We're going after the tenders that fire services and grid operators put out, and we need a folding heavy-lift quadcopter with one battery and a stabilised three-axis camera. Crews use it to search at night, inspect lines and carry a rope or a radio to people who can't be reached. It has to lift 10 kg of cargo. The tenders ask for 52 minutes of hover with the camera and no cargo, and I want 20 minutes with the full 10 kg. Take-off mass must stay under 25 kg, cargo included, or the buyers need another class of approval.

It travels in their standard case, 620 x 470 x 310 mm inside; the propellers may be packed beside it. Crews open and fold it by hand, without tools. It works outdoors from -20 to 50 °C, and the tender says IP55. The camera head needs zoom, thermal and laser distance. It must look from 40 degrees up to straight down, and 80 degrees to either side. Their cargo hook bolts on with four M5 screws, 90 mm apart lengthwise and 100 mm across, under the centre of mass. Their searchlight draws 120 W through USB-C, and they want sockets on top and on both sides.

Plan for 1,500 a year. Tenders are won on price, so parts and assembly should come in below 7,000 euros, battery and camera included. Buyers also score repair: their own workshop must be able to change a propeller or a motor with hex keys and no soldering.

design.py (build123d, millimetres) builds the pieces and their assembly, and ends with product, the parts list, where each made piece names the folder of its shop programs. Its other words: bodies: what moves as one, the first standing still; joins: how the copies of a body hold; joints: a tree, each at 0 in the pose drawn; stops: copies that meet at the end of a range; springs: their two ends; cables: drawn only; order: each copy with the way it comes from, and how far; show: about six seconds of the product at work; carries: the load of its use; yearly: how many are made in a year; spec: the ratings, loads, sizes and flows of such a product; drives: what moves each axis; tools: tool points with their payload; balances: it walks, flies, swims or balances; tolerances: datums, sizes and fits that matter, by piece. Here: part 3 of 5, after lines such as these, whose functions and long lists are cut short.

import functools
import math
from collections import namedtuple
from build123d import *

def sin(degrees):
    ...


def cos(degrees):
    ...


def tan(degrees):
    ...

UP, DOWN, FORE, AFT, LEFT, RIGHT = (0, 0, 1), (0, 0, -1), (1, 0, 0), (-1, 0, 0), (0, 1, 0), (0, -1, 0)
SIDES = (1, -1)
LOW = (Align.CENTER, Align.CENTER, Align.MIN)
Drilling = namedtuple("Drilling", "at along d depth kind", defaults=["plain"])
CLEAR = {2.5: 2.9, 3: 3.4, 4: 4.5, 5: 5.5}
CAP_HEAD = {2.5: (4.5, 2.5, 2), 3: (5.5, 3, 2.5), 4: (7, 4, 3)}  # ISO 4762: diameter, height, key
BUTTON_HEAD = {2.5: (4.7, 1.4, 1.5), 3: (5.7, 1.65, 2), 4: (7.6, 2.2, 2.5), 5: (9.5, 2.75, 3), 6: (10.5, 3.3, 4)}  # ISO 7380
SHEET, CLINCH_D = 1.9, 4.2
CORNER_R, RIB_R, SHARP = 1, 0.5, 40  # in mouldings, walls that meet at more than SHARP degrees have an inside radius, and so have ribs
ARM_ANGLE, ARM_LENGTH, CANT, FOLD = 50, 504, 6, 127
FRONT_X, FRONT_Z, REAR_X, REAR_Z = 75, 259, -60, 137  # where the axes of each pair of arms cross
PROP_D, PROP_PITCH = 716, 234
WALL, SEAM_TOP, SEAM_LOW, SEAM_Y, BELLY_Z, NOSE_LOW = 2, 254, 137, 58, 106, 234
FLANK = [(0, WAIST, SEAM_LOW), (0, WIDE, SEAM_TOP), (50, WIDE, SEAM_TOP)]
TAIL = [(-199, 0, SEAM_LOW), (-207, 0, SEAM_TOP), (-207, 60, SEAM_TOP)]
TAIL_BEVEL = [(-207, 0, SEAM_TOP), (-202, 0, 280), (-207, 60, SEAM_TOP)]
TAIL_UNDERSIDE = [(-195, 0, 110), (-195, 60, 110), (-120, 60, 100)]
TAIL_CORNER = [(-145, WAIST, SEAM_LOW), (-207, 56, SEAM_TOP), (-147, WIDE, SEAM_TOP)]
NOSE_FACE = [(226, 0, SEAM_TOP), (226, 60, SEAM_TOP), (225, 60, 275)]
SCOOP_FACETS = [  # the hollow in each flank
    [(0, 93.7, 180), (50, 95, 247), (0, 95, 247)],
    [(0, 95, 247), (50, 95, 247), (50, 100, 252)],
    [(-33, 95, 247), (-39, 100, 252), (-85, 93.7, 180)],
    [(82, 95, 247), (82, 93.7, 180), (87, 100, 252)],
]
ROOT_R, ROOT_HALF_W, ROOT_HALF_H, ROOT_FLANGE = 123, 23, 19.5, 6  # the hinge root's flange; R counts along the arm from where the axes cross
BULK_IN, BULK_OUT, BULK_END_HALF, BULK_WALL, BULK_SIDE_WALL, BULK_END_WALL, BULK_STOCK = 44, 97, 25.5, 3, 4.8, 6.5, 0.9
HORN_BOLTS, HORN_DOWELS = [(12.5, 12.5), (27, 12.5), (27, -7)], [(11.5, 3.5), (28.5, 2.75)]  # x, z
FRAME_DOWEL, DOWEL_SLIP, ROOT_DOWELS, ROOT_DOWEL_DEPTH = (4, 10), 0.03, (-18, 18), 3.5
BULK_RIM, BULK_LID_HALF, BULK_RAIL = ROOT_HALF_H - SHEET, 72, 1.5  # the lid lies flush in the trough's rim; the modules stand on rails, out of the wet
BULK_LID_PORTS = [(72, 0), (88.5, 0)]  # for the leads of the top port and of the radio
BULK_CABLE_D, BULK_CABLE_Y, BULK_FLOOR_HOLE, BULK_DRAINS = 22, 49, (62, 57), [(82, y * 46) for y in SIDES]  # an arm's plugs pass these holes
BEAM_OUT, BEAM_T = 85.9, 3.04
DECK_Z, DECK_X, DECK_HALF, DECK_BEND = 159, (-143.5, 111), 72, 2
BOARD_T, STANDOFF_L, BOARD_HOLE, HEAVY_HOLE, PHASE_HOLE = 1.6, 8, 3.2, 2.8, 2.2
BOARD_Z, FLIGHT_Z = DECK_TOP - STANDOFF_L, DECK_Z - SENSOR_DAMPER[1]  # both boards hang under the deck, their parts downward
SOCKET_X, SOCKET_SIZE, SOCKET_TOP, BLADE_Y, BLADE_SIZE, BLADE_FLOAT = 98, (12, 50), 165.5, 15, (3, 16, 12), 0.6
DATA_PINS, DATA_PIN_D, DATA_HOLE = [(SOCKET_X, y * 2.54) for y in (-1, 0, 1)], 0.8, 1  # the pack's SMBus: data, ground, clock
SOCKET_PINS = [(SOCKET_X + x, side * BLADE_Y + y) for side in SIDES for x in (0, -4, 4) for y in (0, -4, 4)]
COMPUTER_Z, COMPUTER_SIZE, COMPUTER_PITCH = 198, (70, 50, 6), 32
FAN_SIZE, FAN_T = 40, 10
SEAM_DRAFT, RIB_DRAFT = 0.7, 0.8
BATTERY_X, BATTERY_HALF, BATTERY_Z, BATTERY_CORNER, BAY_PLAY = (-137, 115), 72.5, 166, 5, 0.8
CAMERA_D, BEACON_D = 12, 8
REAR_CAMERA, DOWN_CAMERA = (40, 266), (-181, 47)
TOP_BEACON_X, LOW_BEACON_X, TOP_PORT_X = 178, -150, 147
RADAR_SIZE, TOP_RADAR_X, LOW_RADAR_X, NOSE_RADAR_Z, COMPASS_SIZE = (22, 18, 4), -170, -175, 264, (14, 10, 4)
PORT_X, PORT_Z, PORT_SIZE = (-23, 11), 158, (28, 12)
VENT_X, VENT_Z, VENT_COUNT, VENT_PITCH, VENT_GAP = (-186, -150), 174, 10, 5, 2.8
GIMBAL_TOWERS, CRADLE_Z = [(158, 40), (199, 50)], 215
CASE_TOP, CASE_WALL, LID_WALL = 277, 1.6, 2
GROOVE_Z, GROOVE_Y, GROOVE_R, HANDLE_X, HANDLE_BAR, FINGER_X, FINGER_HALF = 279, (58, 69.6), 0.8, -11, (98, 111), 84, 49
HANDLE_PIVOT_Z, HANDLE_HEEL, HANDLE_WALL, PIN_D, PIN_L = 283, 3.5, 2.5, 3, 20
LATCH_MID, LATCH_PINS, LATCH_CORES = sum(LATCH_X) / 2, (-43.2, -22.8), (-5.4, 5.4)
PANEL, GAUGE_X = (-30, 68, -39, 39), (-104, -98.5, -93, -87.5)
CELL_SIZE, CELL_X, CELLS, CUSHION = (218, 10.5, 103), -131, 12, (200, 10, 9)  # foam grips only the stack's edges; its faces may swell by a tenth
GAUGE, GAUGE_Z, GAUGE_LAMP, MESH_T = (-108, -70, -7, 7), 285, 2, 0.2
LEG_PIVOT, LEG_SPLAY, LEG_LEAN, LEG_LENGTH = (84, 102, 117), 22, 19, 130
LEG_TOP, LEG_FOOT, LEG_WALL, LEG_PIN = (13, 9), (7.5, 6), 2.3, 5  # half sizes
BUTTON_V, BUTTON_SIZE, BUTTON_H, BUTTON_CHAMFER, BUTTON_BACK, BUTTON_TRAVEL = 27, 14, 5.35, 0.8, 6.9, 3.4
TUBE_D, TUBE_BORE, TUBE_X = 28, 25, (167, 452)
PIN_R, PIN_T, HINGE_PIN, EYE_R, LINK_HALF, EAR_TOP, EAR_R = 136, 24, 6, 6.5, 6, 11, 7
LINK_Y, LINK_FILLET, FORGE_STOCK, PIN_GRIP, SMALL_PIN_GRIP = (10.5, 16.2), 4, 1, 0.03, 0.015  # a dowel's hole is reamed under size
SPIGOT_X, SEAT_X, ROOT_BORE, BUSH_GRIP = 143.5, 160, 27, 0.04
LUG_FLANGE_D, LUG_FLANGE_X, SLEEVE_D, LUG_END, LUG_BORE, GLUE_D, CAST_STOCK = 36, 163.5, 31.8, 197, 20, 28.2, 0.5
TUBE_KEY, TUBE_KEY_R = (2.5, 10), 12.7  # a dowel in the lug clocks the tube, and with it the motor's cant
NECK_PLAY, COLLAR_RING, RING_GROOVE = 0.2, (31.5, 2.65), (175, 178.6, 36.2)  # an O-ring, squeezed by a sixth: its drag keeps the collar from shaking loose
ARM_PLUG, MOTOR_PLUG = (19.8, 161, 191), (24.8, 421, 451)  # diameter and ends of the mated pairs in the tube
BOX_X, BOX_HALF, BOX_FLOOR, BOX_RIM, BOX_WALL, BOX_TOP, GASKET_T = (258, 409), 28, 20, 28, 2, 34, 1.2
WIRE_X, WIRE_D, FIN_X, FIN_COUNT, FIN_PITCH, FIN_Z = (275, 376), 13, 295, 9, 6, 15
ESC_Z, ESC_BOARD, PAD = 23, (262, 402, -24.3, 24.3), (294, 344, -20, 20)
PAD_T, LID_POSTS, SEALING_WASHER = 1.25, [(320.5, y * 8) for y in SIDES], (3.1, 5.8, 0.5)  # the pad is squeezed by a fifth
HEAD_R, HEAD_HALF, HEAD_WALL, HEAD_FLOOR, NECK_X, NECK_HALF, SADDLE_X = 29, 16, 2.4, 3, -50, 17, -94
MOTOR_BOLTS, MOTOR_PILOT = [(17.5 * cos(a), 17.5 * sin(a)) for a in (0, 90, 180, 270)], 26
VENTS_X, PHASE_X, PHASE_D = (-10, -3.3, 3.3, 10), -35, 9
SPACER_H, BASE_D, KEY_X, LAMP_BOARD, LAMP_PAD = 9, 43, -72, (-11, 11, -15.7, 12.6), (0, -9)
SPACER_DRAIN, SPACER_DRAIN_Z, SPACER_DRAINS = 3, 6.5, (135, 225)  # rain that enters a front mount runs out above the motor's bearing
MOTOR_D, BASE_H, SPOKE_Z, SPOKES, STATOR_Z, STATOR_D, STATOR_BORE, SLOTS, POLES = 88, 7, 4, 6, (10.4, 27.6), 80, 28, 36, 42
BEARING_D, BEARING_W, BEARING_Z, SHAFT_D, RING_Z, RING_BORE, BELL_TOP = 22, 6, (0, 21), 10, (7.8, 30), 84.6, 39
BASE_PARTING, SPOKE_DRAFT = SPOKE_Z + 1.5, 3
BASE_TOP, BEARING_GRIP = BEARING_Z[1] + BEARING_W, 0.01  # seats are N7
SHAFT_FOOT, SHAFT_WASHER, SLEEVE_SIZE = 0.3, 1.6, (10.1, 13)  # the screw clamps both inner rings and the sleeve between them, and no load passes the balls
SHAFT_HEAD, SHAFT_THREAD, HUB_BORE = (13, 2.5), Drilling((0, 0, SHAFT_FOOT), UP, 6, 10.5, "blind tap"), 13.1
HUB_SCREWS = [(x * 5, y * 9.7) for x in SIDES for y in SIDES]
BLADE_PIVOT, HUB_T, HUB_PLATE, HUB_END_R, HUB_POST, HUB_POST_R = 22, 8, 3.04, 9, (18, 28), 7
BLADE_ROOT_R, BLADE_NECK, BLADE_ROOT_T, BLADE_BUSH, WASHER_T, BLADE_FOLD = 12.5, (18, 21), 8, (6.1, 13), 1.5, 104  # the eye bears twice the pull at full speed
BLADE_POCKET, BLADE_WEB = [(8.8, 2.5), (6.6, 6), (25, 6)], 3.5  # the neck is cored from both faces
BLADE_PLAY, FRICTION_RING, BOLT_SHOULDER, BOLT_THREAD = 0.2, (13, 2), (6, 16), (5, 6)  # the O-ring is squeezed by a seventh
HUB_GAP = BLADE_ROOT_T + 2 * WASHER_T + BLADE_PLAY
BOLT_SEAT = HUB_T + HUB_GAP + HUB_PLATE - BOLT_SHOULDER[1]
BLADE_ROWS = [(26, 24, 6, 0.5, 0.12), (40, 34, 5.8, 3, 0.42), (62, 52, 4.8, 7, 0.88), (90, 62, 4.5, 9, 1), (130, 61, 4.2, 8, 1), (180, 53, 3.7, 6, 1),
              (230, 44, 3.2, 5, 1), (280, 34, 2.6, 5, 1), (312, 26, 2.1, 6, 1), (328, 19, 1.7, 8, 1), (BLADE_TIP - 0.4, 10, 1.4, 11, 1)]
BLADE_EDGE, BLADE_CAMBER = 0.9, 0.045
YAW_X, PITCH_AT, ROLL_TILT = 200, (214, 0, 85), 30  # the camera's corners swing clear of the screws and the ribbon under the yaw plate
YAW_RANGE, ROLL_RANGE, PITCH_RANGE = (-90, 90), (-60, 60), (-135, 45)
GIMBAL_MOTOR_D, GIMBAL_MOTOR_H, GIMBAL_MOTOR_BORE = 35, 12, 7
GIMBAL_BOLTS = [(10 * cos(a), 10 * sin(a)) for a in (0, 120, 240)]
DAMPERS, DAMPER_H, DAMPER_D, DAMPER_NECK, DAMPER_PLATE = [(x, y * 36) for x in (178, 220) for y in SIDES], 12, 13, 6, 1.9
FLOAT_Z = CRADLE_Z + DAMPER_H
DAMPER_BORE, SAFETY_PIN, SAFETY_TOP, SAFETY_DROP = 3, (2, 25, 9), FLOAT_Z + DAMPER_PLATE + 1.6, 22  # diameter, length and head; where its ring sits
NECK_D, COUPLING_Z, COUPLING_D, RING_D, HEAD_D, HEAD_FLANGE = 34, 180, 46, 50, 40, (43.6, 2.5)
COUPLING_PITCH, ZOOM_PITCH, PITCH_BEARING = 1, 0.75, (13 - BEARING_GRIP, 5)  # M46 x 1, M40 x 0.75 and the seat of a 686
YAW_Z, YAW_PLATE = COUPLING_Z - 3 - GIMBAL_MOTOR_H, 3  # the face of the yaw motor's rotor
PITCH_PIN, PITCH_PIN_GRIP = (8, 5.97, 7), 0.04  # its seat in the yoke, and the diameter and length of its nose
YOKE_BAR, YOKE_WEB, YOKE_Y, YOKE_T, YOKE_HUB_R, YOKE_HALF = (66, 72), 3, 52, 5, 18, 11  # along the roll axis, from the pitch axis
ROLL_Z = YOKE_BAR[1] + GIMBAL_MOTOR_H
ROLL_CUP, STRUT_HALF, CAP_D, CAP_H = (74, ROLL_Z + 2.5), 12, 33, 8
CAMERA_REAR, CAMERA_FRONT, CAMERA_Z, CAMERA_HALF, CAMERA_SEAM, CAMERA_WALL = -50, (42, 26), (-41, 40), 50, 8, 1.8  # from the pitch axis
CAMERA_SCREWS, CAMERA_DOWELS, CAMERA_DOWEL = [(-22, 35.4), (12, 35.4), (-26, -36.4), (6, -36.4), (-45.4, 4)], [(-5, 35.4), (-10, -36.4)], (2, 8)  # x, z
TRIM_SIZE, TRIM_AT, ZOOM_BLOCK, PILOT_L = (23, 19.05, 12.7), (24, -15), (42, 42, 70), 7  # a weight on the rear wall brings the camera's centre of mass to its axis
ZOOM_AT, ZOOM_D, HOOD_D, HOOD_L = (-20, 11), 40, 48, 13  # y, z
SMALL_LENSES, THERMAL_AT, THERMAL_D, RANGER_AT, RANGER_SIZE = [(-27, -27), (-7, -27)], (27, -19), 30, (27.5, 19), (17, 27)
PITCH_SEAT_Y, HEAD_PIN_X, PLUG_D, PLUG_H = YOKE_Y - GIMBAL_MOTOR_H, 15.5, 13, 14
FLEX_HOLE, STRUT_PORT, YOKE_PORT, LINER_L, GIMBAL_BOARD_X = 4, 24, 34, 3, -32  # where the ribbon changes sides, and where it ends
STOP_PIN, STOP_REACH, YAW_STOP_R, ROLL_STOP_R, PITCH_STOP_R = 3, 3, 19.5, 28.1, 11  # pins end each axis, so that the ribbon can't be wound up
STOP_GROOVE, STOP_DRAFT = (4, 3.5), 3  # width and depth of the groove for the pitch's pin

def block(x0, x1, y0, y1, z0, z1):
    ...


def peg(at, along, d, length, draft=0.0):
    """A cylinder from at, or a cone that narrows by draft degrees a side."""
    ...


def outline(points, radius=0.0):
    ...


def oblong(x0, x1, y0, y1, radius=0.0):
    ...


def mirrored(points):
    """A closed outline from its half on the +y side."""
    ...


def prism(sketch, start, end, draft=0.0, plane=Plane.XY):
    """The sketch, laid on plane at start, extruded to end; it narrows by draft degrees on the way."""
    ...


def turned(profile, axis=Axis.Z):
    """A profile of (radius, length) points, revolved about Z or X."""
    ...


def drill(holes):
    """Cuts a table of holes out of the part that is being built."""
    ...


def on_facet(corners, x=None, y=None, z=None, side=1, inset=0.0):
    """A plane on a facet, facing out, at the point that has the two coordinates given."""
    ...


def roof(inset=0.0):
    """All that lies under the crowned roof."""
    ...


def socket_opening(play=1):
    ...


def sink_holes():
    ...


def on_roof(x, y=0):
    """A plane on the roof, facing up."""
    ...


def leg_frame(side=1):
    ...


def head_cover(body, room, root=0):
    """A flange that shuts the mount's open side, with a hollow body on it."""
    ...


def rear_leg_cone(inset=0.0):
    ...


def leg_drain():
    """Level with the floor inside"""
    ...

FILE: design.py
def make_rear_leg(machined=True):
    gusset = Solid.make_loft([Wire.make_polygon([(x, -w, z), (0, -w, z), (0, w, z), (x, w, z)]) for x, w, z in ((-40, 1.6, -HEAD_HALF - 1), (-12, 1, -42))], True)
    with BuildPart() as leg:
        add(head_cover([rear_leg_cone(), gusset], rear_leg_cone(2.2), CORNER_R))
        if machined:
            drill(leg_drain())
    return leg.part


def spacer_profile():
    r, pilot = BASE_D / 2, MOTOR_PILOT / 2
    return [(10.5, -1.5), (pilot - 0.4, -1.5), (pilot - 0.05, -1.15), (pilot - 0.05, 0), (r - 0.4, 0), (r, 0.4), (r, SPACER_H - 0.4), (r - 0.4, SPACER_H),
            (pilot + 0.3, SPACER_H), (pilot, SPACER_H - 0.3), (pilot, 2), (10.5, 2)]


def spacer_holes():
    r, wall = BASE_D / 2, (BASE_D - MOTOR_PILOT) / 2
    drains = [Drilling((r * cos(a), r * sin(a), SPACER_DRAIN_Z), (-cos(a), -sin(a), 0), SPACER_DRAIN, wall) for a in SPACER_DRAINS]
    return [Drilling((x, y, SPACER_H), DOWN, CLEAR[4], SPACER_H) for x, y in MOTOR_BOLTS] + drains


def make_motor_spacer():
    """Sets the front propellers further from their arms."""
    with BuildPart() as spacer:
        add(turned(spacer_profile()))
        drill(spacer_holes())
    return spacer.part


# ================================================================ rotor motor
def base_profile(machined=True):
    """The hub of the motor's base: pilot, mounting face, stator seat and two bearing seats."""
    r, pilot, seat, bore, stock = BASE_D / 2, MOTOR_PILOT / 2 - 0.05, STATOR_BORE / 2, (BEARING_D - BEARING_GRIP) / 2, CAST_STOCK
    if machined:
        return [(bore + 0.3, -1.5), (pilot - 0.3, -1.5), (pilot, -1.2), (pilot, 0), (r - 0.15, 0), (r, BASE_PARTING), (r - 0.05, BASE_H), (16.2, BASE_H), (16.1, STATOR_Z[0]),
                (seat, STATOR_Z[0]), (seat, BASE_TOP - 0.4), (seat - 0.4, BASE_TOP), (bore + 0.3, BASE_TOP), (bore, BASE_TOP - 0.3), (bore, BEARING_Z[1]),
                (9.6, BEARING_Z[1]), (9.6, BEARING_W), (bore, BEARING_W), (bore, -1.2)]
    return [(bore - 0.3, -1.5 - stock), (pilot + stock - 0.1, -1.5 - stock), (pilot + stock, -stock), (r - 0.16, -stock), (r, BASE_PARTING), (r - 0.05, BASE_H), (16.2, BASE_H),
            (16.1, STATOR_Z[0] + stock), (seat + 0.7, STATOR_Z[0] + stock), (seat + 0.35, BASE_TOP + stock), (bore - 0.3, BASE_TOP + stock),
            (bore - 0.6, BEARING_Z[1] + stock), (9.3, BEARING_Z[1] + stock), (8.8, BEARING_W - stock), (bore - 0.6, BEARING_W - stock)]


def base_holes():
    return [Drilling((x, y, 0), UP, 4, BASE_H + 1.2, "blind tap") for x, y in MOTOR_BOLTS]


def spoke_windows():
    """Between the hub, the middle ring and the rim."""
    with BuildSketch() as windows:
        for inner, outer in ((BASE_D / 2 - 1, 28), (30, MOTOR_D / 2 - 2)):
            with BuildSketch():
                Circle(outer)
                Circle(inner, mode=Mode.SUBTRACT)
        with PolarLocations(31.5, SPOKES, 30):
            Rectangle(25, 2.6, mode=Mode.SUBTRACT)
    return windows.faces()


def make_motor_base(machined=True):
    """Rings and spokes draw off both halves of the die."""
    with BuildPart() as base:
        for end in (SPOKE_Z, BASE_H - 0.1):
            add(peg((0, 0, BASE_PARTING), (0, 0, end - BASE_PARTING), MOTOR_D, abs(end - BASE_PARTING), SPOKE_DRAFT))
            add([prism(window, BASE_PARTING, end, -SPOKE_DRAFT) for window in spoke_windows()], mode=Mode.SUBTRACT)
        add(peg((0, 0, 0), UP, BASE_D - 1, BASE_H), mode=Mode.SUBTRACT)
        add(turned(base_profile(machined)))
        if machined:
            drill(base_holes())
    return base.part


def bell_profile(machined=True):
    r, spigot, bore, top = MOTOR_D / 2, RING_BORE / 2 - 0.05, SHAFT_D / 2, BELL_TOP
    stock = 0 if machined else CAST_STOCK
    crown = [(r, RING_Z[1] + 1.2), (r - 2.5, RING_Z[1] + 3), (15.5, top - 2), (15, top + stock)]
    under = [(7, top - 7), (14, top - 7), (15.5, top - 4.2), (spigot - 2.2, RING_Z[1] + 0.8), (spigot - 2, RING_Z[1] - 2)]
    hole = [(bore + 0.3, top), (bore, top - 0.3), (bore, BASE_TOP)] if machined else [(bore - 0.4, top + stock), (bore - 0.8, BASE_TOP - stock)]
    return [*hole, (6.8, BASE_TOP - stock), *under, (spigot + stock, RING_Z[1] - 2), (spigot + stock, RING_Z[1] - stock), (r, RING_Z[1] - stock), *crown]


def bell_holes():
    return [Drilling((x, y, BELL_TOP), DOWN, 3, 7, "tap") for x, y in HUB_SCREWS]


def make_motor_bell(machined=True):
    with BuildPart() as bell:
        add(turned(bell_profile(machined)))
        window = prism(outline([(21, -4.5), (36, -10.5), (36, 10.5), (21, 4.5)], 3), RING_Z[1] - 1, BELL_TOP, 2)  # cooling and drain
        add([window.rotate(Axis.Z, k * 360 / SPOKES) for k in range(SPOKES)], mode=Mode.SUBTRACT)
        if machined:
            drill(bell_holes())
    return bell.part


def shaft_profile():
    r, (head, high) = SHAFT_D / 2, SHAFT_HEAD
    return [(0, SHAFT_FOOT), (r - 0.4, SHAFT_FOOT), (r, SHAFT_FOOT + 0.4), (r, BASE_TOP), (r + 0.02, BASE_TOP + 0.5), (r + 0.02, BELL_TOP), (head / 2, BELL_TOP), (head / 2, BELL_TOP + high - 0.4),
            (head / 2 - 0.4, BELL_TOP + high), (0, BELL_TOP + high)]


def make_motor_shaft():
    """Pressed into the bell. Its head pilots the propeller, and a screw in its foot holds it against the thrust."""
    with BuildPart() as shaft:
        add(turned(shaft_profile()))
        drill([SHAFT_THREAD])
    return shaft.part


def make_bearing_sleeve():
    """As long as the base's shoulders are apart."""
    with BuildPart() as sleeve:
        with BuildSketch():
            Circle(SLEEVE_SIZE[1] / 2)
            Circle(SLEEVE_SIZE[0] / 2, mode=Mode.SUBTRACT)
        extrude(amount=BEARING_Z[1] - BEARING_W)
    return sleeve.part


# ================================================================ propeller
def hub_outline():
    """A lozenge round the post and the two pivots."""
    with BuildSketch() as plan:
        with Locations(*[(x * BLADE_PIVOT, 0) for x in SIDES]):
            Circle(HUB_END_R)
        RectangleRounded(*HUB_POST, HUB_POST_R)
        corner = (HUB_POST[0] / 2 - HUB_POST_R, HUB_POST[1] / 2 - HUB_POST_R)
        lean = math.degrees(math.atan2(corner[1], BLADE_PIVOT - corner[0]) - math.asin((HUB_END_R - HUB_POST_R) / math.hypot(corner[1], BLADE_PIVOT - corner[0])))
        near, far = (corner[0] + HUB_POST_R * sin(lean), corner[1] + HUB_POST_R * cos(lean)), (BLADE_PIVOT + HUB_END_R * sin(lean), HUB_END_R * cos(lean))
        add(outline(mirrored([far, near, (-near[0], near[1]), (-far[0], far[1])])))
    return plan.sketch


def make_propeller_hub():
    """Hub and plate both hold each bolt's shoulder, so that the blade's pull doesn't bend its thread."""
    with BuildPart() as hub:
        extrude(hub_outline(), HUB_T)
        with BuildSketch():
            RectangleRounded(*HUB_POST, HUB_POST_R)
        extrude(amount=HUB_T + HUB_GAP)
        drill([Drilling((x, y, 0), UP, CLEAR[3], HUB_T + HUB_GAP) for x, y in HUB_SCREWS] + [Drilling((x * BLADE_PIVOT, 0, 0), UP, BOLT_THREAD[0], HUB_T, "tap") for x in SIDES])
        drill([Drilling((x * BLADE_PIVOT, 0, HUB_T), DOWN, BOLT_SHOULDER[0], HUB_T - BOLT_SEAT, "seat") for x in SIDES])
        Cylinder(HUB_BORE / 2, HUB_T + HUB_GAP, align=LOW, mode=Mode.SUBTRACT)
    return hub.part


def pivot_holes():
    return [Drilling((x * BLADE_PIVOT, 0, HUB_PLATE), DOWN, BOLT_SHOULDER[0], HUB_PLATE, "ream") for x in SIDES]


def make_hub_plate(machined=True):
    with BuildPart() as plate:
        extrude(hub_outline(), HUB_PLATE)
        drill([Drilling((x, y, 0), UP, CLEAR[3], HUB_PLATE) for x, y in HUB_SCREWS] + [Drilling((0, 0, 0), UP, 8, HUB_PLATE)])
        if machined:
            drill(pivot_holes())
    return plate.part


def blade_sections(hand):
    """For each station the camber line from the leading edge back, and the thickness along it."""
    shares = (0, 0.1, 0.3, 0.55, 0.8, 1)
    sections = [([Vector(BLADE_NECK[0], hand * BLADE_NECK[1] * (0.5 - s), 0) for s in shares], [BLADE_ROOT_T] * len(shares))]
    for u, chord, thick, trail, twist in BLADE_ROWS:
        angle = twist * math.degrees(math.atan(PROP_PITCH / (2 * math.pi * (u + BLADE_PIVOT))))
        edge = BLADE_EDGE + (thick - BLADE_EDGE) * (1 - twist) ** 2
        line = []
        for s in shares:
            y, z = chord * (0.5 - s) - trail, twist * BLADE_CAMBER * chord * (4 * s * (1 - s) - 0.6)
            line.append(Vector(u, hand * (y * cos(angle) - z * sin(angle)), y * sin(angle) + z * cos(angle)))
        sections.append((line, [edge + (thick - edge) * f for f in (0.08, 0.66, 1, 0.86, 0.42, 0)]))
    return sections


def blade(hand):
    """hand 1 turns anticlockwise seen from above."""
    wires = []
    for line, thick in blade_sections(hand):
        upper, lower = ([p + Vector(0, 0, h * t / 2) for p, t in zip(line, thick)] for h in SIDES)
        wires.append(Wire([Edge.make_spline(upper), Edge.make_line(upper[-1], lower[-1]), Edge.make_spline(lower[::-1]), Edge.make_line(lower[0], upper[0])]))
    with BuildPart() as part:
        with BuildSketch():
            Circle(BLADE_ROOT_R)
            add(oblong(0, BLADE_NECK[0], -BLADE_NECK[1] / 2, BLADE_NECK[1] / 2))
            Circle(BLADE_BUSH[1] / 2, mode=Mode.SUBTRACT)
        extrude(amount=BLADE_ROOT_T / 2, both=True)
        add(Solid.make_loft(wires))
        add([prism(outline(mirrored(BLADE_POCKET), 0.8), side * BLADE_WEB / 2, side * BLADE_ROOT_T, -5) for side in SIDES], mode=Mode.SUBTRACT)
    return part.part


def blade_bush():
    return ring(*BLADE_BUSH, BLADE_ROOT_T, -BLADE_ROOT_T / 2)

def make_blade_ccw():
    return blade(1)


def make_blade_cw():
    return blade(-1)


# ================================================================ gimbal
def cradle_plan():
    (x0, y0), (x1, y1) = GIMBAL_TOWERS
    front = DAMPERS[-1][0] + 8
    return mirrored([(x0 - 6, y0 + 6), (x1 - 14, y0 + 6), (x1 - 5, y1 + 5.5), (x1 + 5, y1 + 5.5), (x1 + 14, y0 + 5), (front, y0 + 5), (front, 28), (x0 + 16, 28), (x0 + 6, 18)])


def cradle_holes():
    return [(x, y, DAMPER_NECK) for x, y in DAMPERS] + [(x, side * y, 3.2) for x, y in GIMBAL_TOWERS for side in SIDES]


def float_plan():
    (x0, y), x1 = DAMPERS[0], DAMPERS[-1][0]
    return mirrored([(x1 - 1, 12), (x1 + 8, y - 6), (x1 + 8, y + 7), (x1 - 6, y + 7), (YAW_X + 4, 21), (YAW_X - 6, 21), (x0 + 6, y + 7), (x0 - 8, y + 7), (x0 - 8, y - 6), (x0 + 3, 12)])


def float_holes():
    return [(x, y, DAMPER_NECK) for x, y in DAMPERS] + [(YAW_X + x, y, CLEAR[2.5]) for x, y in GIMBAL_BOLTS] + [(YAW_X, 0, 9)]


def flat_plate(plan, holes, thickness=DAMPER_PLATE):
    with BuildPart() as plate:
        with BuildSketch():
            add(outline(plan, 3))
            for x, y, d in holes:
                with Locations((x, y)):
                    Circle(d / 2, mode=Mode.SUBTRACT)
        extrude(amount=thickness)
    return plate.part


def make_damper_cradle():
    return flat_plate(cradle_plan(), cradle_holes())


def make_damper_plate():
    return flat_plate(float_plan(), float_holes())


def neck_profile():
    r, thread, top = NECK_D / 2, COUPLING_D / 2, FLOAT_Z - COUPLING_Z
    return [(4.5, top), (4.5, top - 5), (r - 4, top - 5), (r - 4, 0), (thread - 0.7, 0), (thread, 0.7), (thread, 8), (thread - 1, 8), (thread - 1, 10.65), (thread, 10.65),
            (thread, 12.5), (r, 22), (r, top - 0.5), (r - 0.5, top)]


def neck_holes():
    top = FLOAT_Z - COUPLING_Z
    return [Drilling((x, y, top), DOWN, 2.5, 5, "tap") for x, y in GIMBAL_BOLTS] + [Drilling((HEAD_PIN_X, 0, 0), UP, 3.1, 4.5, "seat")]


def make_gimbal_neck():
    with BuildPart() as neck:
        add(turned(neck_profile()))
        drill(neck_holes())
    return neck.part


def ring_profile():
    r, thread, lip = RING_D / 2, COUPLING_D / 2, -HEAD_FLANGE[1]
    return [(HEAD_D / 2 + 0.2, lip), (HEAD_D / 2 + 0.2, lip - 2), (r - 1.5, lip - 2), (r, lip - 0.5), (r, 8.5), (r - 0.8, 9.5),
            (thread, 9.5), (thread, 0.5), (thread + 0.2, 0.5), (thread + 0.2, lip)]


def make_coupling_ring():
    """Turned by hand, it draws the gimbal's head up against the neck."""
    with BuildPart() as ring:
        add(turned(ring_profile()))
    return ring.part


def head_profile():
    r, (flange, thick), low = HEAD_D / 2, HEAD_FLANGE, YAW_Z + 0.6 - COUPLING_Z
    return [(4, 0), (4, -3), (r - 2, -3), (r - 2, low), (r - 0.5, low), (r, low + 0.5), (r, -thick), (flange / 2, -thick), (flange / 2, -0.3), (flange / 2 - 0.3, 0)]


def head_holes():
    return [Drilling((x, y, 0), DOWN, CLEAR[2.5], 3) for x, y in GIMBAL_BOLTS] + [Drilling((HEAD_PIN_X, 0, 0), DOWN, 3 - PIN_GRIP, 3, "ream")]


def make_gimbal_head():
    """The rear half of its skirt is cut back for the yaw stop pin, which meets the two steps."""
    low = min(z for _, z in head_profile())
    with BuildPart() as head:
        add(turned(head_profile()))
        add(block(-HEAD_D, STOP_PIN / 2, -HEAD_D, HEAD_D, low, low + STOP_REACH), mode=Mode.SUBTRACT)
        drill(head_holes())
    return head.part


def roll_plane():
    """z runs back and up along the roll axis, from the pitch axis; x points up and forward."""
    return Plane(PITCH_AT, x_dir=(sin(ROLL_TILT), 0, cos(ROLL_TILT)), z_dir=(-cos(ROLL_TILT), 0, sin(ROLL_TILT)))


def upright(shape):
    """From the aircraft's frame into the roll plane."""
    return roll_plane().location.inverse() * shape


def yaw_arm_room():
    with BuildPart() as room:
        add(prism(oblong(0, 60, 2 - STRUT_HALF, STRUT_HALF - 2), ROLL_CUP[0] - 1, ROLL_Z, 2))
        add(upright(block(0, 300, -30, 30, 0, YAW_Z - YAW_PLATE)), mode=Mode.INTERSECT)
        add(peg((0, 0, ROLL_Z), DOWN, GIMBAL_MOTOR_D + 1, ROLL_Z - ROLL_CUP[0] + 1, -1.5))
    return room.part


def motor_pattern():
    """x, y and diameter of the holes for a gimbal motor: its ribbon and its three screws."""
    return [(0, 0, GIMBAL_MOTOR_BORE)] + [(x, y, CLEAR[2.5]) for x, y in GIMBAL_BOLTS]


def yaw_arm_holes():
    down = (-cos(ROLL_TILT), 0, -sin(ROLL_TILT))
    holes = [Drilling(tuple(upright(Pos(YAW_X + x, y, YAW_Z)).position), down, d, YAW_PLATE) for x, y, d in motor_pattern()]
    holes += [Drilling(tuple(upright(Pos(YAW_X - YAW_STOP_R, 0, YAW_Z)).position), down, STOP_PIN - SMALL_PIN_GRIP, YAW_PLATE, "ream")]
    return holes + [Drilling((-x, y, ROLL_CUP[1]), DOWN, d, 2.5) for x, y, d in [(-STRUT_PORT, 0, FLEX_HOLE)] + motor_pattern()]


def make_yaw_arm(machined=True):
    """Drawn in the roll plane: a cup round the roll motor, and a strut up to the plate under the yaw motor."""
    front, back = ROLL_CUP
    with BuildSketch() as plate:
        with Locations((YAW_X, 0)):
            Circle(HEAD_D / 2)
        add(outline(mirrored([(YAW_X - 8, 16), (YAW_X - 22, STRUT_HALF + 0.8), (YAW_X - 27.4, STRUT_HALF + 0.3)])))
    with BuildPart() as arm:
        add(prism(outline(mirrored([(0, STRUT_HALF + 1), (70, STRUT_HALF - 0.4)])), front, back, 1))
        add(upright(block(0, 300, -30, 30, 0, YAW_Z)), mode=Mode.INTERSECT)
        add([peg((0, 0, front), UP, HEAD_D + 1, back - front, 1), upright(prism(plate.sketch, YAW_Z - YAW_PLATE, YAW_Z))])
        add(yaw_arm_room(), mode=Mode.SUBTRACT)
        if machined:
            drill(yaw_arm_holes())
    return arm.part


def yoke_holes():
    holes = [Drilling((x, y, YOKE_BAR[1]), DOWN, d, YOKE_WEB) for x, y, d in [(0, YOKE_PORT, FLEX_HOLE)] + motor_pattern()]
    holes += [Drilling((0, side * ROLL_STOP_R, YOKE_BAR[1]), DOWN, STOP_PIN - SMALL_PIN_GRIP, YOKE_WEB, "ream") for side in SIDES]
    holes += [Drilling((x, YOKE_Y + YOKE_T, z), RIGHT, d, YOKE_T, "plain" if z else "ream") for z, x, d in motor_pattern()]
    return holes + [Drilling((0, -YOKE_Y - YOKE_T, z), LEFT, d, YOKE_T, "ream") for z, d in ((0, PITCH_PIN[0]), (PITCH_STOP_R, STOP_PIN - SMALL_PIN_GRIP))]


def across_yoke(half_outline):
    """A section in the yoke's own plane, given as (z, y), drawn right through it."""
    return prism(outline(mirrored(half_outline)), -40, 40, plane=Plane((0, 0, 0), x_dir=UP, z_dir=AFT))


def yoke_room():
    """Between the arms, and the recesses in the bar."""
    z0, z1 = YOKE_BAR
    return [across_yoke([(-20, YOKE_Y - 0.3), (z0 - 9, YOKE_Y - 1.2), (z0, YOKE_Y - 10)]),
            prism(oblong(2.2 - YOKE_HALF, YOKE_HALF - 2.2, 12 - YOKE_Y, YOKE_Y - 12), z0 - 1, z1 - YOKE_WEB, 4), peg((0, 0, z0 - 1), UP, 2 * YOKE_HUB_R - 4.4, z1 - z0 - 2, 4)]


def yoke_silhouette():
    """The outline of the arms, drawn right through along the pitch axis."""
    top = YOKE_BAR[1]
    with BuildPart() as silhouette:
        with BuildSketch(Plane.XZ):
            Circle(YOKE_HUB_R)
            add(outline([(-YOKE_HUB_R + 1.5, 7), (YOKE_HUB_R - 1.5, 7), (YOKE_HALF + 0.8, 26), (YOKE_HALF, top), (-YOKE_HALF, top), (-YOKE_HALF - 0.8, 26)]))
        extrude(amount=80, both=True)
    return silhouette.part


def make_camera_yoke(machined=True):
    """Drawn in the roll plane: the pitch motor is on its left arm, a pin on its right."""
    (z0, z1), y = YOKE_BAR, YOKE_Y + YOKE_T
    with BuildPart() as yoke:
        add(across_yoke([(-20, y - 0.35), (0, y + 0.05), (z1 - 13, y - 0.7), (z1, y - 13)]))
        add(yoke_silhouette(), mode=Mode.INTERSECT)
        add(peg((0, 0, z0), UP, 2 * YOKE_HUB_R, z1 - z0, 3))
        add(yoke_room(), mode=Mode.SUBTRACT)
        if machined:
            add(block(-30, 30, -YOKE_Y, YOKE_Y, -20, YOKE_HUB_R + 1), mode=Mode.SUBTRACT)
            drill(yoke_holes())
    return yoke.part


def pin_profile():
    shank, nose, end = (PITCH_PIN[0] + PITCH_PIN_GRIP) / 2, PITCH_PIN[1] / 2, YOKE_T + PITCH_PIN[2]
    return [(0, 0), (shank - 0.3, 0), (shank, 0.3), (shank, YOKE_T - 0.5), (shank - 0.2, YOKE_T), (nose, YOKE_T), (nose, end - 0.6), (nose - 0.4, end), (0, end)]


def make_pitch_pin():
    """Only its shank is pressed, into the yoke; its nose slides into the 686 bearing, so that no force passes the balls."""
    with BuildPart() as pin:
        add(turned(pin_profile()))
    return pin.part


def make_yoke_cap():
    with BuildPart() as cap:
        add(turned([(0, CAP_H), (CAP_D / 2 - 2.5, CAP_H), (CAP_D / 2 - 0.3, CAP_H - 2.2), (CAP_D / 2, 0),
                    (CAP_D / 2 - 2, 0), (CAP_D / 2 - 2.2, CAP_H - 3), (CAP_D / 2 - 3.4, CAP_H - 1.8), (0, CAP_H - 1.8)]))
        add(block(10, 20, -2, 2, 0, 1.8), mode=Mode.SUBTRACT)  # for the ribbon
    return cap.part


def camera_block(side, inset=0.0):
    """The outside of one half of the camera, or the room in it: side 1 is the short left half."""
    x0, x1, (z0, z1) = CAMERA_REAR + inset, CAMERA_FRONT[side > 0] - inset, CAMERA_Z
    with BuildSketch() as plan:
        add(oblong(x0, x1, z0 + inset, z1 - inset))
        fillet(plan.vertices().group_by(Axis.X)[0], 16 - inset)
        fillet(plan.vertices().group_by(Axis.X)[-1], 6 - inset)
    with BuildPart() as half:
        add(prism(plan.sketch, -CAMERA_SEAM, -side * (CAMERA_HALF - inset), 0.8, Plane.XZ))
        fillet(half.edges().group_by(Axis.Y)[-1 if side > 0 else 0], 4.5 - inset)
    return half.part


def camera_ribs(side):
    """Cooling ribs on top."""
    top, end = CAMERA_Z[1], 36 if side > 0 else -34
    return [prism(oblong(x - 1.1, x + 1.1, top - 1.2, top + 1), -CAMERA_SEAM, -end, 0.6, Plane.XZ) for x in range(-26, 17, 4)]


def camera_holes(side):
    front, (d, length) = CAMERA_FRONT[side > 0], CAMERA_DOWEL
    holes = [Drilling((x, CAMERA_SEAM, z), (0, side, 0), d + (DOWEL_SLIP if side > 0 else -SMALL_PIN_GRIP), length / 2 + 0.5, "blind ream") for x, z in CAMERA_DOWELS]
    if side < 0:
        holes += [Drilling((front, y, z), AFT, d + 0.5, 3.2) for (y, z), d in zip([ZOOM_AT, *SMALL_LENSES], (ZOOM_D, 14, 14))]
        return holes + [Drilling((x, CAMERA_SEAM, z), RIGHT, 2.5, 7, "blind tap") for x, z in CAMERA_SCREWS]
    holes += [Drilling((front, *THERMAL_AT), AFT, THERMAL_D + 0.5, 3)] + [Drilling((x, CAMERA_SEAM, z), LEFT, CLEAR[2.5], 4) for x, z in CAMERA_SCREWS]
    return holes + [Drilling((-x, PITCH_SEAT_Y, z), RIGHT, d, 2.5, "plain" if x else "ream") for x, z, d in motor_pattern()]


def camera_bosses(side, places):
    """Each runs into its wall."""
    plans = [oblong(x - 9, x + 2.6, z - 2.6, z + 2.6, 2.4) if abs(x) > abs(z) else oblong(x - 2.6, x + 2.6, *sorted((z - math.copysign(2.6, z), 1.3 * z)), 2.4) for x, z in places]
    return [prism(plan, -CAMERA_SEAM, side * (1 - CAMERA_HALF), -0.6, Plane.XZ) for plan in plans]


def stop_groove(wall=0.0):
    """The blind groove in the camera's right side, whose ends meet the pitch stop pin; with a wall, the metal round it."""
    (width, depth), (down, up) = STOP_GROOVE, PITCH_RANGE
    play = math.degrees(((width - STOP_PIN) / 2 - STOP_REACH * tan(STOP_DRAFT)) / PITCH_STOP_R)
    with BuildSketch() as plan:
        with BuildLine() as path:
            CenterArc((0, 0), PITCH_STOP_R, 180 - ROLL_TILT - up + play, up - down - 2 * play)
        SlotArc(path.wire(), width + 2 * wall)
    return prism(plan.sketch, CAMERA_HALF, CAMERA_HALF - depth - wall, STOP_DRAFT, Plane.XZ)


def make_zoom_shell(machined=True):
    with BuildPart() as fittings:
        add(camera_bosses(-1, CAMERA_SCREWS + CAMERA_DOWELS))
        add([peg((0, 7 - CAMERA_HALF, 0), RIGHT, 18, 6.5, -2), stop_groove(CAMERA_WALL)])
        add(camera_block(-1, CAMERA_WALL / 2), mode=Mode.INTERSECT)
    with BuildPart() as shell_half:
        add([camera_block(-1), *camera_ribs(-1)])
        add(camera_block(-1, CAMERA_WALL), mode=Mode.SUBTRACT)
        add(fittings.part)
        add([peg((0, -CAMERA_HALF, 0), LEFT, *size) for size in ((12.2, 4.5, 3), (9.8, 5.5, 3))], mode=Mode.SUBTRACT)  # cored; the inner ring runs clear
        add(stop_groove(), mode=Mode.SUBTRACT)
        if machined:
            drill([Drilling((0, -CAMERA_HALF, 0), LEFT, *PITCH_BEARING, "seat"), *camera_holes(-1)])
    return shell_half.part


def thermal_pockets():
    """What is cored from outside: the pitch motor's well and the screws' counterbores."""
    well = peg((0, PITCH_SEAT_Y, 0), LEFT, GIMBAL_MOTOR_D + 1, 12, -2)
    return [well] + [peg((x, CAMERA_SEAM + 4, z), LEFT, 5, 40, -0.9) for x, z in CAMERA_SCREWS]


def ranger_window():
    (y, z), (w, h) = RANGER_AT, RANGER_SIZE
    return prism(oblong(y - w / 2, y + w / 2, z - h / 2, z + h / 2, 2), CAMERA_FRONT[1] - 3.2, CAMERA_FRONT[1] + 1, -2, Plane.YZ)


def make_thermal_shell(machined=True):
    with BuildPart() as fittings:
        add([peg((x, CAMERA_SEAM, z), LEFT, 8, 42, -0.9) for x, z in CAMERA_SCREWS] + camera_bosses(1, CAMERA_DOWELS))
        add(peg((0, PITCH_SEAT_Y - 2.5, 0), LEFT, GIMBAL_MOTOR_D + 4.6, 12, -2))
        add(camera_block(1, CAMERA_WALL / 2), mode=Mode.INTERSECT)
    with BuildPart() as shell_half:
        add([camera_block(1), *camera_ribs(1)])
        add(prism(oblong(CAMERA_FRONT[1] - 12, CAMERA_FRONT[0], *CAMERA_Z, 6), -CAMERA_SEAM, -CAMERA_SEAM - 2, 5, Plane.XZ))  # shuts the longer half
        add(camera_block(1, CAMERA_WALL), mode=Mode.SUBTRACT)
        add(fittings.part)
        add([*thermal_pockets(), ranger_window()], mode=Mode.SUBTRACT)
        if machined:
            drill(camera_holes(1))
    return shell_half.part


def make_trim_weight():
    with BuildPart() as weight:
        Box(*TRIM_SIZE, align=LOW)
    return weight.part


def hood_profile():
    r, thread = HOOD_D / 2, ZOOM_D / 2
    return [(thread, 0), (r, 0), (r, HOOD_L - 1.2), (r - 1.2, HOOD_L), (thread + 1.1, HOOD_L), (thread + 0.7, HOOD_L - 0.4), (thread + 0.2, HOOD_L - 2), (thread + 0.2, 5), (thread, 5)]


def make_lens_hood():
    """It screws on the zoom lens, M40 x 0.75, and clamps it in the shell."""
    with BuildPart() as hood:
        add(turned(hood_profile()))
    return hood.part


# ================================================================ bought parts
def screw(d, length, head=CAP_HEAD):
    """Its origin is under the head, and the shank points down."""
    across, high, key = head[d]
    crown = [(across / 2, 0.9 * high), (across / 2 - 0.1 * high, high)] if head is CAP_HEAD else [(across / 2, 0.15 * high), (0.4 * across, 0.65 * high), (0.7 * key, high)]
    with BuildPart() as part:
        add(turned([(0, -length), (0.38 * d, -length), (d / 2, 0.12 * d - length), (d / 2, 0), (across / 2, 0), *crown, (0, high)]))
        with BuildSketch(Plane.XY.offset(high)):
            RegularPolygon(key / 2, 6, major_radius=False)
        extrude(amount=-0.55 * high, mode=Mode.SUBTRACT)
    return part.part


def ring(bore, across, high, z=0.0):
    return turned([(bore / 2, z), (across / 2, z), (across / 2, z + high), (bore / 2, z + high)])


def o_ring(bore, cord):
    return Solid.make_torus((bore + cord) / 2, cord / 2)


def dowel(d, length):
    return turned([(0, 0), (0.4 * d, 0), (d / 2, 0.1 * d), (d / 2, length - 0.1 * d), (0.4 * d, length), (0, length)])


def make_tapping_screw():
    with BuildPart() as part:
        add(turned([(0, -9.5), (0.3, -9.5), (1.45, -7.2), (1.45, 0), (2.75, 0), (2.75, 1.4), (1.8, 2.4), (0, 2.4)]))
        add([block(-1.4, 1.4, -0.3, 0.3, 1.1, 3), block(-0.3, 0.3, -1.4, 1.4, 1.1, 3)], mode=Mode.SUBTRACT)
    return part.part


def make_blade_bolt():
    """A shoulder screw with a short thread; its shoulder is ground f9 and ends on z = 0."""
    (d, length), (thread_d, thread_length) = BOLT_SHOULDER, BOLT_THREAD
    r, m, top = d / 2 - 0.01, thread_d / 2, length + 4.5
    with BuildPart() as bolt:
        add(turned([(0, -thread_length), (m - 0.5, -thread_length), (m, 0.5 - thread_length), (m, -1), (1.93, -1), (1.93, 0), (r - 0.1, 0), (r, 0.3), (r, length), (5, length),
                    (5, top - 0.4), (4.6, top), (0, top)]))
        with BuildSketch(Plane.XY.offset(top)):
            RegularPolygon(1.5, 6, major_radius=False)
        extrude(amount=-2.4, mode=Mode.SUBTRACT)
    return bolt.part


def make_lid_pin():
    """The knurl at its outer end bites into the lid's wall."""
    r, knurl = PIN_D / 2, PIN_D / 2 + 0.05
    return turned([(0, 0), (knurl, 0), (knurl, 2.2), (r, 2.6), (r, PIN_L - 0.3), (r - 0.3, PIN_L), (0, PIN_L)])


def make_arm_tube():
    """Roll-wrapped carbon, as supplied: cut to length, with two ports for wires, two notches for the lug's key and two holes for the mount's."""
    with BuildPart() as tube:
        add(turned([(r / 2, x) for r, x in ((TUBE_BORE, TUBE_X[0]), (TUBE_D, TUBE_X[0]), (TUBE_D, TUBE_X[1]), (TUBE_BORE, TUBE_X[1]))], Axis.X))
        add([peg((x, 0, 0), UP, WIRE_D, 20) for x in WIRE_X], mode=Mode.SUBTRACT)
        with BuildSketch(), Locations((TUBE_X[0], 0)):
            SlotOverall(10, TUBE_KEY[0] + 0.05)
        extrude(amount=TUBE_D, both=True, mode=Mode.SUBTRACT)
        add([peg((ARM_LENGTH + KEY_X, 0, 0), UP, 4, 20).rotate(Axis.X, side * (90 - CANT)) for side in SIDES], mode=Mode.SUBTRACT)
    return tube.part


def make_stator():
    z0, z1 = STATOR_Z
    with BuildPart() as stator:
        with BuildSketch(Plane.XY.offset(z0)):
            Circle(28.5)
            Circle(25, mode=Mode.SUBTRACT)
            Circle(17)
            with PolarLocations(21, SPOKES):
                Rectangle(10, 3)
            Circle(STATOR_BORE / 2, mode=Mode.SUBTRACT)
            with PolarLocations(STATOR_D / 2 - 6.1, SLOTS):
                Rectangle(12, 3)
        extrude(amount=z1 - z0)
        with Locations((0, 0, (z0 + z1) / 2)), PolarLocations(33.5, SLOTS):
            Box(8.5, 4.6, z1 - z0 + 4)  # the coils
    return stator.part


def make_magnet_ring():
    with BuildPart() as magnets:
        add(ring(RING_BORE, MOTOR_D, RING_Z[1] - RING_Z[0], RING_Z[0]))
        with Locations((0, 0, sum(STATOR_Z) / 2)), PolarLocations(STATOR_D / 2 + 1.6, POLES):
            Box(2.2, 4.8, STATOR_Z[1] - STATOR_Z[0])
    return magnets.part


def lens_module(d, nose, body, bulge=0.14):
    """A barrel with a domed lens on a wider body; z = 0 is the shoulder that lies on the inside of the wall."""
    across, deep = body
    with BuildPart() as module:
        add(turned([(0, -deep), (across / 2, -deep), (across / 2, 0), (d / 2, 0), (d / 2, nose), (0, nose)]))
        with BuildSketch(Plane.XZ):
            with BuildLine():
                ThreePointArc((0.4 * d, nose), (0.22 * d, nose + 0.71 * bulge * d), (0, nose + bulge * d))
                Polyline((0, nose + bulge * d), (0, nose), (0.4 * d, nose))
            make_face()
        revolve(axis=Axis.Z)
    return module.part


def boxed(length, width, high, radius=1.5):
    """A module in a can, standing on z = 0."""
    with BuildPart() as module:
        with BuildSketch():
            RectangleRounded(length, width, radius)
        extrude(amount=high)
    return module.part


def make_port_socket():
    with BuildPart() as socket:
        add(Pos(0, 0, -7) * boxed(PORT_SIZE[0] + 4, PORT_SIZE[1] + 4, 7))
        with BuildSketch():
            SlotOverall(8.4, 2.6)  # USB-C
        extrude(amount=-6, mode=Mode.SUBTRACT)
    return socket.part


def power_blades(play=0.0):
    (thick, wide, high), grow = BLADE_SIZE, 2 * play
    blades = [block(-(thick + grow) / 2, (thick + grow) / 2, side * BLADE_Y - (wide + grow) / 2, side * BLADE_Y + (wide + grow) / 2, 0, high + grow) for side in SIDES]
    return [Pos(SOCKET_X, 0, SOCKET_TOP) * blade for blade in blades] + [peg((x, y, SOCKET_TOP), UP, DATA_PIN_D + grow, high / 2 + grow) for x, y in DATA_PINS]


def make_battery_socket():
    """The blades' tips are tapered; the data pins are shorter and meet last."""
    with BuildPart() as socket:
        add([prism(socket_opening(0), BOARD_Z, SOCKET_TOP), *power_blades()])
        chamfer(socket.edges().group_by(Axis.Z)[-1], 1)
        add([peg((x, y, BOARD_Z), DOWN, d, BOARD_T + 1) for places, d in ((SOCKET_PINS, PHASE_HOLE - 0.2), (DATA_PINS, DATA_PIN_D)) for x, y in places])
    return socket.part


def make_battery_manager():
    """The pack's switch, fuse and balancer, potted with its receptacle."""
    floor = BATTERY_Z + CASE_WALL
    with BuildPart() as manager:
        add([prism(socket_opening(0), BATTERY_Z, floor), prism(oblong(90, 107, -45, 45, 2), floor, floor + 18), block(96, 104, -45, 45, floor, floor + 90)])
        add(power_blades(BLADE_FLOAT), mode=Mode.SUBTRACT)  # its contacts float by more than the pack's play
    return manager.part


def make_battery_gauge():
    """Four lamps, and the touch key that switches the pack through the lid's wall."""
    with BuildPart() as gauge:
        add(prism(oblong(*GAUGE, 1.5), GAUGE_Z, 296) & roof(LID_WALL))
        add([peg((x, 0, GAUGE_Z), UP, GAUGE_LAMP - 0.1, 10) & roof(0.2) for x in GAUGE_X])
    return gauge.part


def make_cell():
    length, thick, high = CELL_SIZE
    with BuildPart() as cell:
        add(prism(oblong(0, length, -thick / 2, thick / 2, 2), 0, high))
        add([block(length - 1, length + 8, -0.2, 0.2, z, z + 20) for z in (24, 64)])  # tabs
    return cell.part


def make_computer():
    with BuildPart() as computer:
        add(boxed(*COMPUTER_SIZE))
        drill([hole._replace(depth=COMPUTER_SIZE[2]) for hole in sink_holes()])
    return computer.part


def make_fan():
    with BuildPart() as fan:
        add(boxed(FAN_SIZE, FAN_SIZE, FAN_T, 3))
        add(ring(20, FAN_SIZE - 2, FAN_T), mode=Mode.SUBTRACT)
        with PolarLocations(14.5, 4):
            Box(11, 2, 1.5, align=LOW)
        with Locations((0, 0, FAN_T / 2 + 0.7)), PolarLocations(13.7, 7):
            Box(9, 8, 0.8, rotation=(40, 0, 0))
        drill([hole._replace(depth=FAN_T) for hole in sink_holes()])
    return fan.part


def make_gimbal_stator():
    """z = 0 is its mounting face; the rotor's lies GIMBAL_MOTOR_H above."""
    with BuildPart() as stator:
        add([ring(GIMBAL_MOTOR_BORE, GIMBAL_MOTOR_D, 4), ring(GIMBAL_MOTOR_BORE, GIMBAL_MOTOR_D - 5.2, 3.8, 4)])
        add([peg((x, y, 0), UP, 2.5, 4) for x, y in GIMBAL_BOLTS], mode=Mode.SUBTRACT)
    return stator.part


def make_gimbal_rotor():
    with BuildPart() as rotor:
        add([ring(GIMBAL_MOTOR_D - 5, GIMBAL_MOTOR_D, 3.7, 4.2), ring(GIMBAL_MOTOR_BORE, GIMBAL_MOTOR_D, GIMBAL_MOTOR_H - 7.9, 7.9)])
        add([peg((x, y, GIMBAL_MOTOR_H), DOWN, 2.5, 3.8) for x, y in GIMBAL_BOLTS], mode=Mode.SUBTRACT)
    return rotor.part


def make_gimbal_socket():
    """z = 0 is the face of the coupling; its tail stands in the hole at the top of the neck."""
    top, bore = FLOAT_Z - COUPLING_Z, PLUG_D / 2 + 0.1
    return turned([(0, PLUG_H), (bore, PLUG_H), (bore, 6.6), (bore + 0.6, 6), (8, 6), (8, top - 5), (4.45, top - 5), (4.45, top - 4), (0, top - 4)])


def damping_ball(d, high, neck_d, bore, walls):
    """z = 0 is the top of the lower of its two walls."""
    neck, ball = neck_d / 2, d / 2

    def half(wall):
        return [(bore / 2, -wall - 1.6), (neck + 0.4, -wall - 1.6), (neck + 1.3, -wall), (neck, -wall), (neck, 0), (neck + 1.6, 0), (neck + 1.6, high / 8), (ball - 0.3, 0.3 * high)]
    return turned(half(walls[0]) + [(ball, high / 2)] + [(r, high - z) for r, z in half(walls[1])[::-1]])


def make_safety_pin():
    """It hangs loose in a damper, and catches the gimbal if that tears or pulls out; z = 0 is under its head."""
    d, length, head = SAFETY_PIN
    return turned([(0, -length), (d / 2 - 0.3, -length), (d / 2, 0.5 - length), (d / 2, 0), (head / 2, 0), (head / 2, 0.8), (0, 1)])


def grommet(d, wall, bore):
    """For a hole of d; z = 0 is the outside of the wall."""
    r = d / 2
    return turned([(bore / 2, 1), (r + 1.2, 1), (r + 1.2, 0), (r, 0), (r, -wall), (r + 1.2, -wall), (r + 0.2, -wall - 1), (bore / 2, -wall - 1)])


def make_zoom_module():
    """z = 0 is the shoulder behind the shell's front wall."""
    with BuildPart() as zoom:
        add([Pos(0, 0, -ZOOM_BLOCK[2]) * boxed(*ZOOM_BLOCK, 12), peg((0, 0, 0), UP, ZOOM_D, 7)])
        add(turned([(0, 7), (17, 7), (15, 9), (8, 10.5), (0, 11)]))
    return zoom.part


def make_thermal_module():
    with BuildPart() as thermal:
        add([lens_module(THERMAL_D, 1.2, (THERMAL_D + 2, 2), 0.03), Pos(0, 0, -30) * boxed(18, 18, 28)])
    return thermal.part


def make_rangefinder():
    width, high = RANGER_SIZE
    with BuildPart() as ranger:
        add(Pos(0, 0, -3.5) * boxed(width + 2, high + 2, 3.5, 2))
        add(Pos(-3, 0, -22) * boxed(11, high - 4, 18.5))
        add([Pos(0, y, -1) * lens_module(10, 1.5, (11, 1)) for y in (-6.5, 6.5)])
    return ranger.part


# ================================================================ where everything stands
def facing(at, way, x_dir=None):
    """A place whose z points along way: for a screw, from its tip to its head."""
    return Plane(at, x_dir=x_dir, z_dir=way).location


def point(place, *local):
    return [round(v, 3) for v in (place * Pos(*local)).position]


def way(place, *local):
    return [round(v, 5) for v in (place * Pos(*local)).position - place.position]


# The frames of one arm. fold and side say whether its hinge and its controller lie on its own +y side; hand 1 turns anticlockwise.
Arm = namedtuple("Arm", "name front side fold hand axis hinge box mount motor hub")


def arm_frames(name, front, side):
    axis = Pos(FRONT_X, 0, FRONT_Z) * Rot(0, 0, side * ARM_ANGLE) if front else Pos(REAR_X, 0, REAR_Z) * Rot(0, 0, side * (180 - ARM_ANGLE))
    fold = side if front else -side
    mount = axis * Pos(ARM_LENGTH, 0, 0) * Rot(fold * CANT + 180 * front, 0, 0)
    motor = mount * Pos(0, 0, HEAD_HALF + SPACER_H * front)
    return Arm(name, front, side, fold, fold, axis, axis * Rot(90 - 90 * fold, 0, 0), axis * Rot(-90 * side, 0, 0), mount, motor, motor * Pos(0, 0, BELL_TOP))


ARMS = [arm_frames("front left", True, 1), arm_frames("front right", True, -1), arm_frames("rear left", False, 1), arm_frames("rear right", False, -1)]
FRONT_ARMS, REAR_ARMS = ARMS[:2], ARMS[2:]
BULKHEADS = [Pos(FRONT_X, 0, FRONT_Z), Pos(REAR_X, 0, REAR_Z) * Rot(0, 0, 180)]
UPSIDE_DOWN = Rot(180, 0, 0)
COMPUTER = facing((DECK_X[0] + SHEET - STANDOFF_L, 0, COMPUTER_Z), AFT, LEFT)
PORTS = [on_facet(FLANK, x=x, z=PORT_Z, side=side, inset=WALL).location for side in SIDES for x in PORT_X] + [on_roof(TOP_PORT_X).offset(-WALL - 0.5).location]
RADARS = [on_facet(SCOOP_FACETS[0], x=15, z=212, side=side, inset=-WALL) for side in SIDES] + [
    on_facet(NOSE_FACE, y=0, z=NOSE_RADAR_Z, inset=WALL).reverse(), on_facet(TAIL, y=0, z=236, inset=WALL).reverse(),
    on_facet(TAIL_UNDERSIDE, x=LOW_RADAR_X, y=0, inset=WALL).reverse(), on_roof(TOP_RADAR_X).offset(-WALL - 0.5).reverse()]
COMPASS = on_facet(TAIL_BEVEL, y=0, z=REAR_CAMERA[1], inset=WALL).reverse()
VENTS = [on_facet(TAIL_CORNER, x=sum(VENT_X) / 2 - 1, z=VENT_Z + (VENT_COUNT - 0.5) * VENT_PITCH / 2, side=side, inset=WALL) for side in SIDES]
LID_PORTS = [place * Pos(x, y, ROOT_HALF_H) for place, (x, y) in zip(BULKHEADS, BULK_LID_PORTS)]
MODULE_Z = BULK_WALL + BULK_RAIL - ROOT_HALF_H
CAMERA = Pos(*PITCH_AT)
ROLL = roll_plane().location
GIMBAL_MOTORS = [Pos(YAW_X, 0, YAW_Z + GIMBAL_MOTOR_H) * UPSIDE_DOWN, ROLL * Pos(0, 0, ROLL_Z) * UPSIDE_DOWN * Rot(0, 0, 180), CAMERA * facing((0, PITCH_SEAT_Y, 0), LEFT, AFT)]
GIMBAL_ROTORS = [GIMBAL_MOTORS[0], ROLL * Pos(0, 0, ROLL_Z) * UPSIDE_DOWN, ROLL * facing((0, PITCH_SEAT_Y, 0), LEFT, UP)]

# The holes that the ribbon passes, from the yaw plate down to the camera; z points out of each.
MOTOR_PORTS = [Pos(YAW_X, 0, YAW_Z) * UPSIDE_DOWN, ROLL * Pos(0, 0, ROLL_Z), ROLL * Pos(0, 0, YOKE_BAR[1]) * UPSIDE_DOWN]
PITCH_PILOTS = [CAMERA * facing((0, PITCH_SEAT_Y + PILOT_L - YOKE_T, 0), RIGHT), ROLL * facing((0, YOKE_Y + YOKE_T - PILOT_L, 0), LEFT)]
RIBBON_PORTS = [ROLL * Pos(STRUT_PORT, 0, ROLL_Z), ROLL * Pos(0, YOKE_PORT, YOKE_BAR[1] - LINER_L)]


def blade_place(arm, k):
    """The blades stand upright on every hub, also where the motor hangs."""
    return arm.hub * Rot(0, 0, 180 * k) * Pos(BLADE_PIVOT, 0, HUB_T + (HUB_GAP + BLADE_PLAY) / 2) * Rot(180 * arm.front, 0, 0)


def leg_place(side):
    return leg_frame(side) * Rot(0, -LEG_LEAN, 0)


def button_place(side):
    return leg_frame(side) * facing((0, side * BUTTON_BACK, BUTTON_V), (0, side, 0), (side, 0, 0))


def cushion_place(side, z):
    """On the inside of a long wall of the battery's case, z above the cells' foot."""
    z += BATTERY_Z + CASE_WALL
    y = BATTERY_HALF - CASE_WALL - (CASE_TOP - z) * tan(SEAM_DRAFT)
    return facing((CELL_X + CELL_SIZE[0] / 2, side * y, z), (0, -side * cos(SEAM_DRAFT), sin(SEAM_DRAFT)), FORE)


def latch_place(side):
    return Pos(LATCH_MID, 0, GROOVE_Z + 3.7) * Rot(0, 0, 90 - 90 * side)


def trim_place():
    y, z = TRIM_AT
    return CAMERA * facing((CAMERA_REAR + CAMERA_WALL + (y - CAMERA_SEAM) * tan(0.8), y, z), (cos(0.8), -sin(0.8), 0), (sin(0.8), cos(0.8), 0))


def camera_front(side, y, z):
    """On the inside of a front wall of the camera, which leans by its draft."""
    x = CAMERA_FRONT[side > 0] - CAMERA_WALL - abs(y - CAMERA_SEAM) * tan(0.8)
    return CAMERA * facing((x, y, z), (cos(0.8), side * sin(0.8), 0), (-side * sin(0.8), cos(0.8), 0))


if __name__ == "__main__":
    made = {name[5:]: function() for name, function in list(globals().items()) if name.startswith("make_") and function.__module__ == __name__}
    cap = {size: screw(*size) for size in ((2.5, 10), (3, 10), (3, 12), (3, 30), (4, 10), (4, 12), (4, 18))}

    button = {size: screw(*size, BUTTON_HEAD) for size in ((2.5, 6), (2.5, 8), (3, 6), (3, 8), (3, 12), (4, 12), (5, 10), (6, 10))}
    here = Location()
    standoff, insert, small_insert = ring(3, CLINCH_D, STANDOFF_L), ring(3, 4, 4, -4), ring(2.5, 3.5, 4, -4)
    clinch_nut = turned([(1.5, -0.9), (CLINCH_D / 2, -0.9), (CLINCH_D / 2, 0), (3.15, 0), (3.15, 1.5), (1.5, 1.5)])
    washer, bush, frame_dowel = ring(6.2, 12, WASHER_T), ring(HINGE_PIN - BUSH_GRIP, HINGE_PIN + 2, LINK_HALF), dowel(*FRAME_DOWEL)
    inner_ring, outer_ring = ring(SHAFT_D, 13.8, BEARING_W), ring(14, BEARING_D, BEARING_W)
    hinge_pin, leg_pin = dowel(HINGE_PIN, 2 * EAR_TOP), dowel(LEG_PIN, 24)
    fisheye, beacon, small_camera = lens_module(CAMERA_D, 3, (14, 8)), lens_module(BEACON_D, 2.2, (11, 4)), lens_module(14, 0.8, (16, 14))
    radar, pad = boxed(*RADAR_SIZE), prism(oblong(*PAD), BOX_FLOOR + BOX_WALL, BOX_FLOOR + BOX_WALL + PAD_T)
    satellite_antenna, radio_antenna = peg((0, 0, 0), UP, 30, 26), peg((0, 0, 0), UP, 9, 60)
    harness_grommet, phase_grommet, wire_bush = grommet(BULK_CABLE_D, BULK_WALL, BULK_CABLE_D - 3), grommet(PHASE_D, HEAD_FLOOR, 6.6), ring(10.6, WIRE_D + 0.2, 6.5, 10.5)
    friction_ring, collar_ring = o_ring(*FRICTION_RING), o_ring(*COLLAR_RING)
    foot = turned([(0, -3), (5.05, -3), (6, 0), (0, 0)])
    damper = damping_ball(DAMPER_D, DAMPER_H, DAMPER_NECK, DAMPER_BORE, (DAMPER_PLATE, DAMPER_PLATE))
    arm_connector, motor_connector = [peg((x0, 0, 0), FORE, d, x1 - x0) for d, x0, x1 in (ARM_PLUG, MOTOR_PLUG)]
    assembly = Compound(children=[
        # centre frame
        *[place * made["bulkhead"] for place in BULKHEADS],  # Bulkhead
        *[place * facing((x, side * BEAM_OUT, z), (0, -side, 0)) * frame_dowel for place in BULKHEADS for side in SIDES for x, z in HORN_DOWELS],  # Horn dowel
